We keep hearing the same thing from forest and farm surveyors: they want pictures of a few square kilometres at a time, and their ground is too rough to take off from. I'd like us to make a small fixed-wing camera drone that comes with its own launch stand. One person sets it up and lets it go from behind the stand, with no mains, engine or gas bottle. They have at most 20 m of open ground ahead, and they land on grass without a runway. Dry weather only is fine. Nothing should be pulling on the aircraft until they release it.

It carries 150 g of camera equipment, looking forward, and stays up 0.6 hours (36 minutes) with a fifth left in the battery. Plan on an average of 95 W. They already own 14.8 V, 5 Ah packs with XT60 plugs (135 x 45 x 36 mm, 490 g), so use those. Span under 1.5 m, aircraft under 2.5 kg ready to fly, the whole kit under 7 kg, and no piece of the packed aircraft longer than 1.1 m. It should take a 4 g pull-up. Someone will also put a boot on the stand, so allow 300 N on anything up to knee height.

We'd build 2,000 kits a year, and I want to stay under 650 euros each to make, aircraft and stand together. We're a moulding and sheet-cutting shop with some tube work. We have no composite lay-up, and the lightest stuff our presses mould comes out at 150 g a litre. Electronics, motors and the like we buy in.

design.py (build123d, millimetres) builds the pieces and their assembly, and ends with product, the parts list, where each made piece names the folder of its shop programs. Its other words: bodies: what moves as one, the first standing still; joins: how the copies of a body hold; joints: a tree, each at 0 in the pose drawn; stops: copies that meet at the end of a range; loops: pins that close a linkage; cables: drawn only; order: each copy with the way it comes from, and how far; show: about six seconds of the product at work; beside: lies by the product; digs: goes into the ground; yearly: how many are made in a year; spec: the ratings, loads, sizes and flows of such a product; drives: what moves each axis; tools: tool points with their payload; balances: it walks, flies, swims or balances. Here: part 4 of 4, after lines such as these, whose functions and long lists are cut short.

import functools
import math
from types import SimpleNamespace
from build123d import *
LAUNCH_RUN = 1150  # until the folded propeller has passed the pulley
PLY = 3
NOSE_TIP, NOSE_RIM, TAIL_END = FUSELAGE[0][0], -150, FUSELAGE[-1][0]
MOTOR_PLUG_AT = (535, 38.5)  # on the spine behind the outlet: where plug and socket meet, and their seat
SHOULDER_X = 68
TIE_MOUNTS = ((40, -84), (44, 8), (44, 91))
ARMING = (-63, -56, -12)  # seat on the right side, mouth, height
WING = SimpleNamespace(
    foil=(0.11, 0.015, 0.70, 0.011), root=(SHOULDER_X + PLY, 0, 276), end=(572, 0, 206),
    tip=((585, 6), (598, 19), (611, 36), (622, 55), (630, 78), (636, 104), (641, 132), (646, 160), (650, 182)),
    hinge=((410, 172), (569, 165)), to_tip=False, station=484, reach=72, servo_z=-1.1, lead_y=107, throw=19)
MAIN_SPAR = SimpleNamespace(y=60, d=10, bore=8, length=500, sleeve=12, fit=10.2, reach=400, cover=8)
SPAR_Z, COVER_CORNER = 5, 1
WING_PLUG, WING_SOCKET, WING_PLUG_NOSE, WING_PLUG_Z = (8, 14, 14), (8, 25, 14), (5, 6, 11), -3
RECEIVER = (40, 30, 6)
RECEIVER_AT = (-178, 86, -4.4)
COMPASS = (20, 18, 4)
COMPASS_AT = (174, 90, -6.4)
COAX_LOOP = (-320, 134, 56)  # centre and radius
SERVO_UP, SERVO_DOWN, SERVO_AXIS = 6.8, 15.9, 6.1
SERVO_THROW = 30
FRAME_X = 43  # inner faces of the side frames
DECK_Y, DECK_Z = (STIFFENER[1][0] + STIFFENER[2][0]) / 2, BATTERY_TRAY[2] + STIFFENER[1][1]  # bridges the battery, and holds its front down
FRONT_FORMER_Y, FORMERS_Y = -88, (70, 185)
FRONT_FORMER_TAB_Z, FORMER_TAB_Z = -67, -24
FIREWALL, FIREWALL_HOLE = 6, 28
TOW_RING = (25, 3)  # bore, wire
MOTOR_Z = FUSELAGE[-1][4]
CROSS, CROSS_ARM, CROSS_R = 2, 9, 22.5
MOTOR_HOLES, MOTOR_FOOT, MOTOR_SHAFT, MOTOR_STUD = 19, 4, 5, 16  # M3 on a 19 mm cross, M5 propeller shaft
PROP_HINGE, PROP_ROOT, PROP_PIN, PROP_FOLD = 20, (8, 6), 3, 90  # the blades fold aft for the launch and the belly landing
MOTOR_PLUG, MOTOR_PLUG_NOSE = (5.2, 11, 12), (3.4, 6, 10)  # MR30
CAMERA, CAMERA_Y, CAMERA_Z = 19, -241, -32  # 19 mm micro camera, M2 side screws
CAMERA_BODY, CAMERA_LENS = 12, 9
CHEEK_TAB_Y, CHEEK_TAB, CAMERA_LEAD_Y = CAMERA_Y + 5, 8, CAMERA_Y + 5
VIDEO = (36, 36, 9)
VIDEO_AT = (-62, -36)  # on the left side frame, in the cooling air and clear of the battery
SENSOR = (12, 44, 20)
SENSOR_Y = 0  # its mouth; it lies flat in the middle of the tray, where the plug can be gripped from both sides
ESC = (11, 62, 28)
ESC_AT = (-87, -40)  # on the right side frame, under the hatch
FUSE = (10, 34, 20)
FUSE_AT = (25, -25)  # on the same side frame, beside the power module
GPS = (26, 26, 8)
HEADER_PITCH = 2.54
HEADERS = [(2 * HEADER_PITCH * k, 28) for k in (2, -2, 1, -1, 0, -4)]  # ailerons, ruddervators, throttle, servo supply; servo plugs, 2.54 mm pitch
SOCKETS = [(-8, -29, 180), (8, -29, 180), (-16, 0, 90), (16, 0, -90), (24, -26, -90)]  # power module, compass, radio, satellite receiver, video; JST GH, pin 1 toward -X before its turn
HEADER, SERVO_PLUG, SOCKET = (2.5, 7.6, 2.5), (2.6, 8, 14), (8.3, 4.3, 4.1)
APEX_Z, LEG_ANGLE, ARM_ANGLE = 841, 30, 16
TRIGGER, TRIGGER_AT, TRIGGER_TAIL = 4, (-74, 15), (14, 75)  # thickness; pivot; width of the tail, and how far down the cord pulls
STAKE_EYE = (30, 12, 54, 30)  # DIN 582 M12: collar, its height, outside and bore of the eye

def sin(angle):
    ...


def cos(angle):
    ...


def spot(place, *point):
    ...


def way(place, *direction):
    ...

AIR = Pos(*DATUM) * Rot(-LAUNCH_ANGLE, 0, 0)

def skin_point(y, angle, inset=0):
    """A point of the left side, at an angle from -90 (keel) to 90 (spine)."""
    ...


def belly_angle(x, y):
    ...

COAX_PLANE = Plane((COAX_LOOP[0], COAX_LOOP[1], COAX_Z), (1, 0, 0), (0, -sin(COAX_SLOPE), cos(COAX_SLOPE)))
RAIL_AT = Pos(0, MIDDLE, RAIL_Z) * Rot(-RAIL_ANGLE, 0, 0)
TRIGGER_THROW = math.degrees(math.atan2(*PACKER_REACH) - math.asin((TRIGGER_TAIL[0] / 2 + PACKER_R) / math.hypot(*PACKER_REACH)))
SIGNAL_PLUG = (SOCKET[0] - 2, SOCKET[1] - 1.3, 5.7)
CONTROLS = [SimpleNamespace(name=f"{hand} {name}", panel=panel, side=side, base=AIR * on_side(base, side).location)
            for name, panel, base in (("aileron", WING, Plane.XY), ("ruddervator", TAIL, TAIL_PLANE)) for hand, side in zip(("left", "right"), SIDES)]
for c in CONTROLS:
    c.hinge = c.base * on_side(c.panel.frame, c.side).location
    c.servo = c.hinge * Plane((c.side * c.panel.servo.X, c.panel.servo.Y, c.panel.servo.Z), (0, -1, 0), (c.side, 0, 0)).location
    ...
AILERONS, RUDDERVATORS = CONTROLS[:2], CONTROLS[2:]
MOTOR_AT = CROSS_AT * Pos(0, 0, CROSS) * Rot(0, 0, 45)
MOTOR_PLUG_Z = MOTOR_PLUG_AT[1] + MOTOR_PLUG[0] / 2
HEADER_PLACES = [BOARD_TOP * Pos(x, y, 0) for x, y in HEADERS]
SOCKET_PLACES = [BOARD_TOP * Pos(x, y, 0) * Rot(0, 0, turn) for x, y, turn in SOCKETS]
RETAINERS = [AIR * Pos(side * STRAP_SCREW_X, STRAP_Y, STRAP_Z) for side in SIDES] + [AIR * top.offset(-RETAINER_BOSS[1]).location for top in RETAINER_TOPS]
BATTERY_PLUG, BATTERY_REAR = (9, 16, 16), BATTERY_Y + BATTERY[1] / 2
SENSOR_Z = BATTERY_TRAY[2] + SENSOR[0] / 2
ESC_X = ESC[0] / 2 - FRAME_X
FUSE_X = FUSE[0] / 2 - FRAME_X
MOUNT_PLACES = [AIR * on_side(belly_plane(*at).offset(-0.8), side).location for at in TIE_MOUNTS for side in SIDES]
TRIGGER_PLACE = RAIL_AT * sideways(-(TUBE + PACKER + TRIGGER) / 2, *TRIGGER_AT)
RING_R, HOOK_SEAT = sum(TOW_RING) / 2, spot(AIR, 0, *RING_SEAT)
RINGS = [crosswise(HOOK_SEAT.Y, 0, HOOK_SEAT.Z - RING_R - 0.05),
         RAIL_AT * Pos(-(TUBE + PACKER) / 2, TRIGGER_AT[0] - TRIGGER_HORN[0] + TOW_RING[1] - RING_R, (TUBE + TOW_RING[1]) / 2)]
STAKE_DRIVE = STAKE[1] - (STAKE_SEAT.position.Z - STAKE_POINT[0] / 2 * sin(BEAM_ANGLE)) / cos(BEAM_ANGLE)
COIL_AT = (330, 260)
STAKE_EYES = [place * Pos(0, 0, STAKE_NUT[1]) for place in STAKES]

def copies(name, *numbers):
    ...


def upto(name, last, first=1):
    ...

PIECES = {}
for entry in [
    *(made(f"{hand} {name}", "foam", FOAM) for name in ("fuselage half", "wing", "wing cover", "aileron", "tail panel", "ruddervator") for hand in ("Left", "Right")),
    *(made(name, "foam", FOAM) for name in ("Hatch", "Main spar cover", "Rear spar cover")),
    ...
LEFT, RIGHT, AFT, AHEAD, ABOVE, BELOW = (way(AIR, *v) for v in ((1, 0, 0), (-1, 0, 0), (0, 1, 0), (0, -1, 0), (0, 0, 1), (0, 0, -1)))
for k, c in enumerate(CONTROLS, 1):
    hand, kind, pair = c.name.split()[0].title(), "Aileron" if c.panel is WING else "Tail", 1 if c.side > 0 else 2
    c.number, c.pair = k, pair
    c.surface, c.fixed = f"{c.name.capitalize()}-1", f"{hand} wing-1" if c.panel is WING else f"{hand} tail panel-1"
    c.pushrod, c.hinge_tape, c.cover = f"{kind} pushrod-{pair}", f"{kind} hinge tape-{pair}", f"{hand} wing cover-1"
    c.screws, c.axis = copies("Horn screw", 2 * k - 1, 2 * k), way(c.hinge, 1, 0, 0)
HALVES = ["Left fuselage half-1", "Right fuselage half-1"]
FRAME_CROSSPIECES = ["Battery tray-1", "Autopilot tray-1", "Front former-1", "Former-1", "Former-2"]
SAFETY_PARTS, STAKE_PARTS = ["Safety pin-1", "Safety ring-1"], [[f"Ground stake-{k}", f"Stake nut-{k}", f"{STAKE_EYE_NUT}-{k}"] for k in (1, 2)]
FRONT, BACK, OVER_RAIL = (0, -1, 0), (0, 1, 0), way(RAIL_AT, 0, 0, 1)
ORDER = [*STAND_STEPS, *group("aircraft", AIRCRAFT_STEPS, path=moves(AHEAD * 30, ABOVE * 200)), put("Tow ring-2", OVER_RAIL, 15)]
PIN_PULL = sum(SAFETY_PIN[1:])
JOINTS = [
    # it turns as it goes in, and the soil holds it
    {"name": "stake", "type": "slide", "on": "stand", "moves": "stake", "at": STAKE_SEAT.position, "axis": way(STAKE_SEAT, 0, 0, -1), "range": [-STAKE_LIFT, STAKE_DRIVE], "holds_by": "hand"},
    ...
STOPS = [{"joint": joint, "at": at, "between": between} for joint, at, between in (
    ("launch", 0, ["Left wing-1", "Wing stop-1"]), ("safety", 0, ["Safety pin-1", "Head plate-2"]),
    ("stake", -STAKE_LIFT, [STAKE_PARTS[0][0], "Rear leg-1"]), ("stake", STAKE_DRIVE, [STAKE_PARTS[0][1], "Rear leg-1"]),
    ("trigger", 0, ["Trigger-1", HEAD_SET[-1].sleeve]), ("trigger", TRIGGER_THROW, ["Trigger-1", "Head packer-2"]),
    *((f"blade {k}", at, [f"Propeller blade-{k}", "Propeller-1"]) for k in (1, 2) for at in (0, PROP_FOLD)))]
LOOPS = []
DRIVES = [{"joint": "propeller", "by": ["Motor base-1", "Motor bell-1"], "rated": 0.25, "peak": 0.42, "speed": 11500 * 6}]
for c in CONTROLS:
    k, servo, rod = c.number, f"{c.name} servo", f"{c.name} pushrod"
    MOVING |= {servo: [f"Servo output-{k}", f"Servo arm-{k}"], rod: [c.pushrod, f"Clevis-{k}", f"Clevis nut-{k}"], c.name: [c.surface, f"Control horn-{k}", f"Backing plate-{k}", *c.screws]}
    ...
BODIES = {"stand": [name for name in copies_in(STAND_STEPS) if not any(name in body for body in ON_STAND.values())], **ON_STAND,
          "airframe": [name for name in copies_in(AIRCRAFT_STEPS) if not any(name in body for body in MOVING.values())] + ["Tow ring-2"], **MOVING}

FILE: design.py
# contact glue on foam and under the hinge tapes, and epoxy on wood and carbon; the other tapes, pads and electronic units stick by adhesive tape and peel off
GLUED = [HALVES, *([half, name] for half in HALVES for name in ("Firewall-1", "Keel hook-1", *copies("Retainer", 3, 4, 5), "Motor socket-1", "Nose tape-1", "Belly skid-1")),
         *([f"Side frame-{k}", name] for k in (1, 2) for name in (HALVES[k - 1], *FRAME_CROSSPIECES, "Main joiner-1", "Rear joiner-1", f"Wing socket-{k}")),
         *(["Battery tray-1", name] for name in (*upto("Tray stiffener", 2), *upto("Camera cheek", 2), "Front former-1", "Nose former-1", "Keel hook-1", "Current sensor-1", "Battery pad-1", "Hook tape-1")),
         *([f"Tray stiffener-{k}", name] for k in (1, 2) for name in ("Nose former-1", "Receiver deck-1")),
         *(["Nose former-1", name] for name in (*upto("Camera cheek", 2), "Battery bumper-1")), ["Receiver deck-1", "Satellite receiver-1"], ["Battery-1", "Battery tab-1"], ["Battery-1", "Loop tape-1"],
         ["Side frame-1", "Video transmitter-1"], ["Side frame-2", "Speed controller-1"], ["Side frame-2", "Fuse-1"], [HALVES[1], "Arming socket-1"], ["Nose shell-1", "Nose tape-1"],
         *([HALVES[(k - 1) % 2], f"Tie mount-{k}"] for k in range(1, len(MOUNT_PLACES) + 1)),
         *(["Hatch-1", name] for name in ("Hatch plate-1", "Hatch sleeve-1", "Hatch tongue-1")),
         *([c.fixed, f"{name}-{c.pair}"] for c in AILERONS for name in ("Main sleeve", "Rear sleeve", "Main spar cover", "Rear spar cover", "Root rib", "Retainer", "Wing plug")),
         *([c.fixed, c.cover] for c in AILERONS), *([f"Root rib-{k}", f"{name}-{k}"] for k in (1, 2) for name in ("Main sleeve", "Rear sleeve", "Wing plug")),
         *(["Left wing-1", name] for name in ("Compass-1", "Left root tape-1", "Edge tape-1", "Servo tape-1")),
         *(["Right wing-1", name] for name in ("Radio receiver-1", "Strip aerial-1", "Right root tape-1", "Rear root tape-1")),
         *(pair for c in RUDDERVATORS for pair in ([c.fixed, f"Tail spar-{c.pair}"], [HALVES[c.pair - 1], f"Tail spar-{c.pair}"], [HALVES[c.pair - 1], c.fixed])),
         *(pair for c in CONTROLS for pair in ([c.fixed, f"Servo case-{c.number}"], [c.fixed, c.hinge_tape], [c.surface, c.hinge_tape]))]
# the inserts of the retainers are melted in; plugs are held by their sprung contacts, and the signal plugs by a latch too
PRESSED = [*([f"Retainer-{k}", f"Retainer insert-{k}"] for k in range(1, len(RETAINERS) + 1)), *(["Firewall-1", name] for name in upto("Firewall insert", 4)),
           *([f"Servo header-{k}", f"Servo plug-{k}"] for k in range(1, len(HEADERS) + 1)), *([f"Signal socket-{k}", f"Signal plug-{k}"] for k in range(1, len(SOCKETS) + 1)),
           *([f"Wing socket-{k}", f"Wing plug-{k}"] for k in (1, 2)), ["Current sensor-1", "Battery plug-1"], ["Motor socket-1", "Motor plug-1"], ["Rear leg-1", "Rear foot plug-1"],
           *(pair for k in (1, 2) for pair in ([f"Leg-{k}", f"Foot plug-{k}"], [f"Wing runner-{k}", f"Runner plug-{k}"], [f"Wing runner-{k}", f"Runner cap-{k}"]))]
JOINS = [*([*pair, "glue"] for pair in GLUED), *([*pair, "press"] for pair in PRESSED),
         *(["Autopilot board-1", name, "solder"] for name in upto("Servo header", len(HEADERS)) + upto("Signal socket", len(SOCKETS))),
         *([band, name, "tie"] for band, held in (("Battery strap-1", "Battery-1"), ("Sensor tie-1", "Current sensor-1")) for name in (held, "Battery tray-1")),
         ["Keel hook-1", "Tow ring-1", "rests"],
         ["Left arm-1", "Wing runner-1", "weld"], ["Right arm-1", "Wing runner-2", "weld"]]  # TIG fillets


# ---------------------------------------------------------------- cables
def cable(d, finish, points, body="airframe", first=None, last=None):
    """Through the points, heading from the one before to the one after, unless the ends' headings are given."""
    points = [Vector(p) for p in points]
    ways = [((points[min(k + 1, len(points) - 1)] - p).normalized() if k + 1 < len(points) else Vector()) + ((p - points[k - 1]).normalized() if k else Vector()) for k, p in enumerate(points)]
    ways[0], ways[-1] = first or ways[0], last or ways[-1]
    return {"d": d, "finish": finish, "through": [[body, p, Vector(w).normalized()] for p, w in zip(points, ways)]}


# diameter of a core, and the cores' colours
SERVO_LEAD = (1.1, ("#c8782a plastic", "#b03a2a plastic", "#5a3a28 plastic"))
VIDEO_LEAD = (1.1, ("white plastic", "red plastic", "black plastic"))
SUPPLY_LEAD = (1.3, ("red plastic", "black plastic"))
SIGNAL_LEAD = (0.9, ("red plastic", "white plastic", "yellow plastic", "black plastic"))  # pins 1 to 4: plus, two signals, ground


def aboard(*points):
    return [spot(AIR, *p) for p in points]


def spread(points, aside):
    return [(p, aside) for p in points]


def cores(lead, run, first, last=None):
    """Plus, minus and signals side by side; each point of the run comes with the step from one core to the next."""
    d, colours = lead
    return [cable(d, colour, [p + aside * (k - (len(colours) - 1) / 2) * d for p, aside in run], first=first, last=last) for k, colour in enumerate(colours)]


def to_header(k, shift=0):
    return spread([spot(HEADER_PLACES[k], 0, shift, HEADER[2] + SERVO_PLUG[2] + z) for z in (6, 0)], AFT * 2.4)


def to_socket(k):
    return spread([spot(SOCKET_PLACES[k], 0, 0, 1 + SIGNAL_PLUG[2] + z) for z in (8, 0)], way(SOCKET_PLACES[k], 1, 0, 0) * 2.1)


def wing_unit_lead(side, x, socket, *between):
    """From the compass or the radio receiver, under the servo's lead in its groove to the wing's plug; and on from the wing's socket."""
    y = WING.lead_y
    outer = spread(aboard((side * x, 94, -8)), AFT * 2.4) + spread(aboard((side * (x - 6), 101, -7.4), (side * (x - 14), y, -6.6), (side * (x - 22), y, -6.6), (side * 100, y, -6.4), (side * PLUG_END, y, -5.8)), AFT)
    inner = spread(aboard((side * FRAME_X, y, -5)), AFT * 2.4) + spread(aboard(*between), AFT) + to_socket(socket)
    return cores(SIGNAL_LEAD, outer, RIGHT * side, RIGHT * side) + cores(SIGNAL_LEAD, inner, RIGHT * side)

def servo_lead(c):
    s, x, y, start = c.side, HEADERS[c.number - 1][0], c.panel.lead_y, way(c.servo, 1, 0, 0)
    run = [(spot(c.servo, a, 0, b), way(c.hinge, 0, 0, 1) * step) for a, b, step in ((SERVO_AXIS, -11, 2.4), (SERVO_AXIS + 4, -15, 1))]
    if c.panel is WING:
        run += spread([spot(c.servo, SERVO_AXIS, 0, -19), spot(c.servo, -4, 1, -19.5)], way(c.hinge, 0, 0, 1))
        run += spread(aboard((s * 441, y, -4.6), (s * 436, y, -4.6), (s * 420, y, -4.6), (s * 100, y, -4.6), (s * PLUG_END, y, -4.4)), AFT)
        inner = spread(aboard((s * FRAME_X, y, -1)), AFT * 2.4) + spread(aboard((s * 18, y + 10, 0), (x, 150, -3)), ABOVE)
        return cores(SERVO_LEAD, run, start, RIGHT * s) + cores(SERVO_LEAD, inner + to_header(c.number - 1), RIGHT * s)
    run += spread([spot(c.base, s * u, y, -3.6) for u in (22, 5)] + aboard((s * 30, y, 19.5)), AFT)
    run += spread(aboard((s * 18, y - 3, 18), (s * 10, y - 30, 14), (s * 10, 300, 7), (s * 10, 260, 8), (x, 185, 13), (x, 164, 6)), LEFT)
    return cores(SERVO_LEAD, run + to_header(c.number - 1), start)


def phase_lead(k):
    """Out of the speed controller's front, round the tray's edge, aft under the trays and up through the air outlet to the socket; and from the plug to the motor."""
    x, y, z = 3.4 * (k - 1), MOTOR_PLUG_AT[0], MOTOR_PLUG_Z
    turn = [(ESC_X, ESC_FRONT, ESC_AT[1] - 8 + 8 * k), (-36.5, ESC_FRONT - 9 - 4 * k, -57 + 2 * k), (3 * k - 33, ESC_FRONT, -66 - 2 * k)]
    run = [(3 * k - 26, FRONT_FORMER_Y + s * 10, FRONT_FORMER_TAB_Z) for s in (-1, 1)] + [(3 * k - 16, FORMERS_Y[0], -63), (3 * k - 16, FORMERS_Y[1], -62)]
    up = [(x, 366, -28), (x, 470, 4), (x, 496, 27), (x, 512, z - 0.6), (x, y - MOTOR_PLUG[1], z)]
    foot = TAIL_END + FIREWALL + CROSS + MOTOR_FOOT / 2
    tail = [(x, y + MOTOR_PLUG[1], z), (x, foot - 8, z), (x, foot, z - 8), (0.65 * x, foot, MOTOR_Z + 10.3)]
    return [cable(2.4, "black rubber", aboard(*turn, *run, *up), first=AHEAD, last=AFT), cable(2, "black rubber", aboard(*tail), first=AFT, last=BELOW)]


def coil(centre, radius, d, turns):
    """A cord laid down flat, from the outside inward."""
    return [(centre[0] + (radius - (d + 0.5) * a / 360) * cos(a), centre[1] + (radius - (d + 0.5) * a / 360) * sin(a), d / 2 + 0.1) for a in range(0, round(360 * turns) + 1, 45)]


PLUG_END = SHOULDER_X + WING_PLUG[1]
ESC_FRONT, ESC_REAR = ESC_AT[0] - ESC[1] / 2, ESC_AT[0] + ESC[1] / 2
FUSE_FRONT, FUSE_REAR = FUSE_AT[0] - FUSE[1] / 2, FUSE_AT[0] + FUSE[1] / 2
SENSOR_REAR, SENSOR_TOP = SENSOR_Y + SENSOR[1], SENSOR_Z + SENSOR[0] / 2
VIDEO_X, VIDEO_FRONT, VIDEO_REAR = FRAME_X - 3, VIDEO_AT[0] - VIDEO[1] / 2, VIDEO_AT[0] + VIDEO[1] / 2
ARMING_Y = ARMING[1] + 32
TIE = [skin_point(TIE_MOUNTS[2][1], belly_angle(x, TIE_MOUNTS[2][1]), -1.6) for x in range(0, TIE_MOUNTS[2][0] + 1, 11)]
# Supply rails:
#   14.8 V, 40 A: battery > XT60 > power module > 40 A fuse > arming plug > speed controller (12 AWG) > MR30 plug > three motor phases (16 AWG, 22 A at full throttle).
#     The arming plug is the stop: pulled out, it cuts the motor alone, and the controls can still be checked and trimmed.
#     The fuse guards the leads behind it against a short; the speed controller limits the motor's current, and the autopilot watches the battery's volts and amperes.
#   5 V, 5 A servo rail: power module > header J10 > J1 to J4 (0.7 A each at stall); it stands in for the 5.3 V too.
#   5.3 V, 2 A: power module > socket J6 > autopilot (3.3 V on the board), compass J7, radio receiver J8, satellite receiver J9.
#   12 V, 1 A: power module > video transmitter > camera.
# Signals: pulses from J1 to J4 to the servos, which read their own potentiometers, and from J5 to the speed controller;
#   battery current and voltage on J6; I2C on J7; serial on J8 and J9; flight data and the transmitter's power setting on J11; set-up and logs by USB on J12;
#   coaxial lead from the radio receiver to its strip aerial. The seven cores of each wing pass its root plug.
CABLES = [
    *(core for c in CONTROLS for core in servo_lead(c)), *(lead for k in range(3) for lead in phase_lead(k)),
    *(cable(3.6, colour, aboard((-14, BATTERY_REAR, z - 30), (-z - 12, -52, z / 2 - 36), (-z, SENSOR_Y - BATTERY_PLUG[1], SENSOR_Z)), first=AFT, last=AFT)
      for z, colour in ((4, "red rubber"), (-4, "black rubber"))),
    # the fixed leads keep to the sides of the bay and under the tray, out of the way of the battery and its plug
    cable(3.6, "red rubber", aboard((-4, SENSOR_REAR, SENSOR_Z), (-20, SENSOR_REAR + 13, -41), (FUSE_X, FUSE_REAR, FUSE_AT[1])), first=AFT, last=AHEAD),
    cable(3.6, "red rubber", aboard((FUSE_X, FUSE_FRONT, FUSE_AT[1]), (-35, -8, -13), (-49, ARMING_Y + 2, ARMING[2]), (ARMING[0], ARMING_Y + 2, ARMING[2])),
          first=AHEAD, last=RIGHT),
    cable(3.6, "red rubber", aboard((ARMING[0], ARMING_Y - 2, ARMING[2]), (-49, ARMING_Y - 2, ARMING[2]), (ESC_X, -38, -20), (ESC_X, ESC_REAR, ESC_AT[1] + 10)), first=LEFT, last=AHEAD),
    cable(3.6, "black rubber", aboard((4, SENSOR_REAR, SENSOR_Z), (-17, SENSOR_REAR + 20, -50), (ESC_X, SENSOR_REAR, -50), (ESC_X, 0, -49), (ESC_X, ESC_REAR, ESC_AT[1] - 8)), first=AFT, last=AHEAD),
    cable(2, "red rubber", aboard((ARMING[0] - 14.5, ARMING[1] - 20, -12), (ARMING[0] - 26, ARMING[1] - 12, -12), (ARMING[0] - 14.5, ARMING[1] - 4, -12)), first=RIGHT, last=LEFT),
    *cores(SERVO_LEAD, spread(aboard((ESC_X, ESC_REAR - 12, ESC_AT[1] + ESC[2] / 2)), AFT * 2.4)
           + spread(aboard((-35, -62, -12), (-29, -40, -6), (-27.5, 20, -6), (-18, 54, -11), (-2, 72, -13), (1, 98, -17), (1, 140, -8), (0, 153, -7)), ABOVE) + to_header(4), ABOVE),
    *cores(SUPPLY_LEAD, spread(aboard((-6, SENSOR_REAR - 16, SENSOR_TOP)), AFT * 2) + spread(aboard((-10, 38, -27), (-17, 58, -18), (-19, 72, -15), (-26, 100, -19), (-27, 135, -17), (-22, 151, -7)), ABOVE) + to_header(5, HEADER_PITCH / 2), ABOVE),
    *cores(SIGNAL_LEAD, spread(aboard((0, SENSOR_REAR - 5, SENSOR_TOP)), RIGHT * 2.4) + spread(aboard((-2, 47, -29), (-7, 72, -21), (-8, 92, -16)), RIGHT) + to_socket(0), ABOVE),
    *cores(SUPPLY_LEAD, spread(aboard((SENSOR[2] / 2, 32, SENSOR_Z)), ABOVE * 2) + spread(aboard((26, 24, -48), (37, 0, -48), (VIDEO_X, -30, -46)), ABOVE) + spread(aboard((VIDEO_X, VIDEO_REAR, -46)), ABOVE * 2), LEFT, AHEAD),
    *cores(SIGNAL_LEAD, spread(aboard((VIDEO_X, VIDEO_REAR, -26)), BELOW * 2.4) + spread(aboard((38, -10, -24), (34, 36, -24), (12, 60, -20), (10, 74, -19), (21, 94, -16)), BELOW)
           + to_socket(4), AFT)[1:],  # no plus core: the video transmitter has its own supply
    *cores(VIDEO_LEAD, spread(aboard((0, CAMERA_LEAD_Y - 1, CAMERA_Z - CAMERA / 2), (0, CAMERA_LEAD_Y, -56), (0, CAMERA_LEAD_Y + 8, -61)), LEFT * 2.4)
           + spread(aboard((14, -180, -62), (30, -140, -63), (37, -120, -57), (39, -104, -47)), LEFT) + spread(aboard((VIDEO_X, VIDEO_FRONT, -44)), LEFT * 1.6), BELOW, AFT),
    *wing_unit_lead(1, COMPASS_AT[0] - COMPASS[0] / 2, 1, (18, 103, -8)),
    *wing_unit_lead(-1, -RECEIVER_AT[0] - RECEIVER[0] / 2, 2, (-24, 118, -8)),
    *cores(SIGNAL_LEAD, spread(aboard((GPS[0] / 2, DECK_Y + 4, DECK_Z + PLY + 2)), AHEAD * 2.4)
           + spread(aboard((26, -172, -7), (32, -150, -4), (37, -110, 2), (37, 0, 2), (32, 46, -8), (20, 71, -13), (15, 98, -17), (16, 120, -14)), BELOW) + to_socket(3), LEFT),
    cable(1.8, "#8a4a38 plastic", aboard(*(COAX_PLANE.from_local_coords((x, y, -1.2)) for x, y in [(RECEIVER_AT[0] - RECEIVER[0] / 2 - COAX_LOOP[0], -COAX_LOOP[2]), (12, -COAX_LOOP[2])]
                                           + [(-COAX_LOOP[2] * sin(a), -COAX_LOOP[2] * cos(a)) for a in range(0, 181, 15)]))),
    # the cable tie across the belly
    cable(2, "black plastic", aboard(*((-p.X, p.Y, p.Z) for p in TIE[:0:-1]), *TIE)),
    # The launch line, hung up and coiled. Rigged, the elastic (4 m of 7 mm rubber) lies doubled through the eye of the second anchor, 15 m ahead, and the leader (8 m) runs from its bight
    # over the pulley to the ring on the trigger's horn. Stretched from 2 to 7.5 m it pulls with 130 N and stores 400 J, and none of it is on the aircraft until the trigger is pulled.
    # Then the strop tows the hook: 11 m/s over the pulley, and 18 m/s when the ring drops off after half a second and the autopilot starts the motor.
    cable(7, "black rubber", [(-6, -5.8, APEX_Z - 5), (-16, -16, 815), (-23, -14, 786), (-20, -8, 757), (-2, 6, 733), (30, 24, 718), (68, 30, 709), (104, 30, 699), (132, 32, 664), (166, 28, 603),
                              (194, 26, 550), (300, 28, 360), (380, 32, 215), (435, 55, 100), (470, 130, 12), *coil(COIL_AT, 150, 7, 2.5), (260, 190, 3.6), spot(STAKE_EYES[1], -STAKE_EYE[2] / 2, 0, STAKE_EYE[2] / 2)], "stand"),
    cable(2.5, "black rubber", [spot(RINGS[1], 6, -RING_R, 0), (10, -102, 965), (19.5, -98, 954), (25, -70, 896), (53, -18, 830), (95, -10, 744), (133, -10, 673), (152, -10, 610), (157, -10, 538), (157, -8, 300),
                                (158, 0, 40), (154, 70, 4), *coil((30, 190), 120, 2.5, 10.5)], "stand"),
    cable(2.5, "black rubber", [spot(RINGS[0], 0, -RING_R - TOW_RING[1] / 2, 0), (-2, -76, 986), (-8, -96, 981), spot(RINGS[1], 0, -RING_R, TOW_RING[1] / 2)], first=Vector(0, 0, -1), last=Vector(0, 0, -1)),
    # the tan cord pulls the trigger, from behind the stand
    cable(3, "#c9ab8c fabric", [spot(TRIGGER_PLACE, 0, -sum(TRIGGER_TAIL) + TRIGGER_TAIL[0] / 2, 2), (-9, -60, 858), (-4, -30, 836), (-9, -22, 815), (-26, -22, 788), (-62, -4, 757), (-82, -3, 738), (-98, -2, 733), (-106, 12, 722),
                                (-97, 28, 696), (-93, 28, 500), (-92, 28, 30), (-110, 110, 1.6), *coil((-210, 200), 90, 3, 4)], "stand"),
]
CABLES[-3]["through"][0][0], CABLES[-1]["through"][0][0] = "airframe", "trigger"


def stick(roll, pitch, yaw):
    """The four servos' angles for a movement of the sticks, each from -1 to 1."""
    return {f"{c.name} servo": SERVO_THROW * share for c, share in zip(CONTROLS, (roll, -roll, pitch + yaw, pitch - yaw))}


def blades(angle):
    return {"blade 1": angle, "blade 2": angle}


product = {
    "name": "Fixed-wing camera drone on its launch stand",
    "yearly": 2000,
    "pieces": PIECES,
    "bodies": BODIES,
    "joins": JOINS,
    "joints": JOINTS,
    "stops": STOPS,
    "loops": LOOPS,
    "drives": DRIVES,
    "tools": [{"on": "Camera-1", "at": spot(AIR, 0, CAMERA_Y - CAMERA_BODY / 2 - CAMERA_LENS + 1, CAMERA_Z), "payload_kg": 0.15}],
    "balances": True,
    "digs": STAKE_PARTS[0][:1],
    "beside": STAKE_PARTS[1],
    "cables": CABLES,
    "order": ORDER,
    "show": [{"move": {**stick(1, 0, 0), "stake": STAKE_DRIVE}, "seconds": 0.6}, {"move": stick(-1, 0, 0), "seconds": 0.6}, {"move": stick(0, 1, 0), "seconds": 0.5}, {"move": stick(0, -1, 0), "seconds": 0.5},
             {"move": stick(0, 0, 1), "seconds": 0.5}, {"move": {**stick(0, 0, 0), **blades(PROP_FOLD), "safety": PIN_PULL}, "seconds": 0.6}, {"move": {"trigger": TRIGGER_THROW}, "seconds": 0.3},
             {"move": {"launch": LAUNCH_RUN - 150}, "seconds": 1.2, "steady": True}, {"move": {"launch": LAUNCH_RUN - 100, **blades(0), "propeller": 360}, "seconds": 0.4, "steady": True},
             {"move": {"launch": LAUNCH_RUN, "propeller": 2880}, "seconds": 1, "steady": True}],
    "spec": {"grams": 1600 + 2700 + 1550, "size": [1300, None, None], "volts": 14.8, "watts": 95, "run_hours": 0.6, "use": "outdoor", "rpm": 11500,
             "loads": [{"on": "Keel hook-1", "newtons": 130, "way": FRONT, "at": HOOK_SEAT},  # the elastic, in the launch
                       {"on": "Trigger-1", "newtons": 130, "way": way(RAIL_AT, 0, -1, 0), "at": spot(RINGS[1], 0, RING_R - TOW_RING[1], 0)},  # and before it
                       {"on": "Motor base-1", "newtons": 14, "way": AHEAD, "at": MOTOR_AT.position},  # thrust
                       *({"on": c.fixed, "newtons": 41, "way": ABOVE, "at": spot(AIR, c.side * 310, MAIN_SPAR.y, SPAR_Z)} for c in AILERONS)]},  # lift at 4 g
}
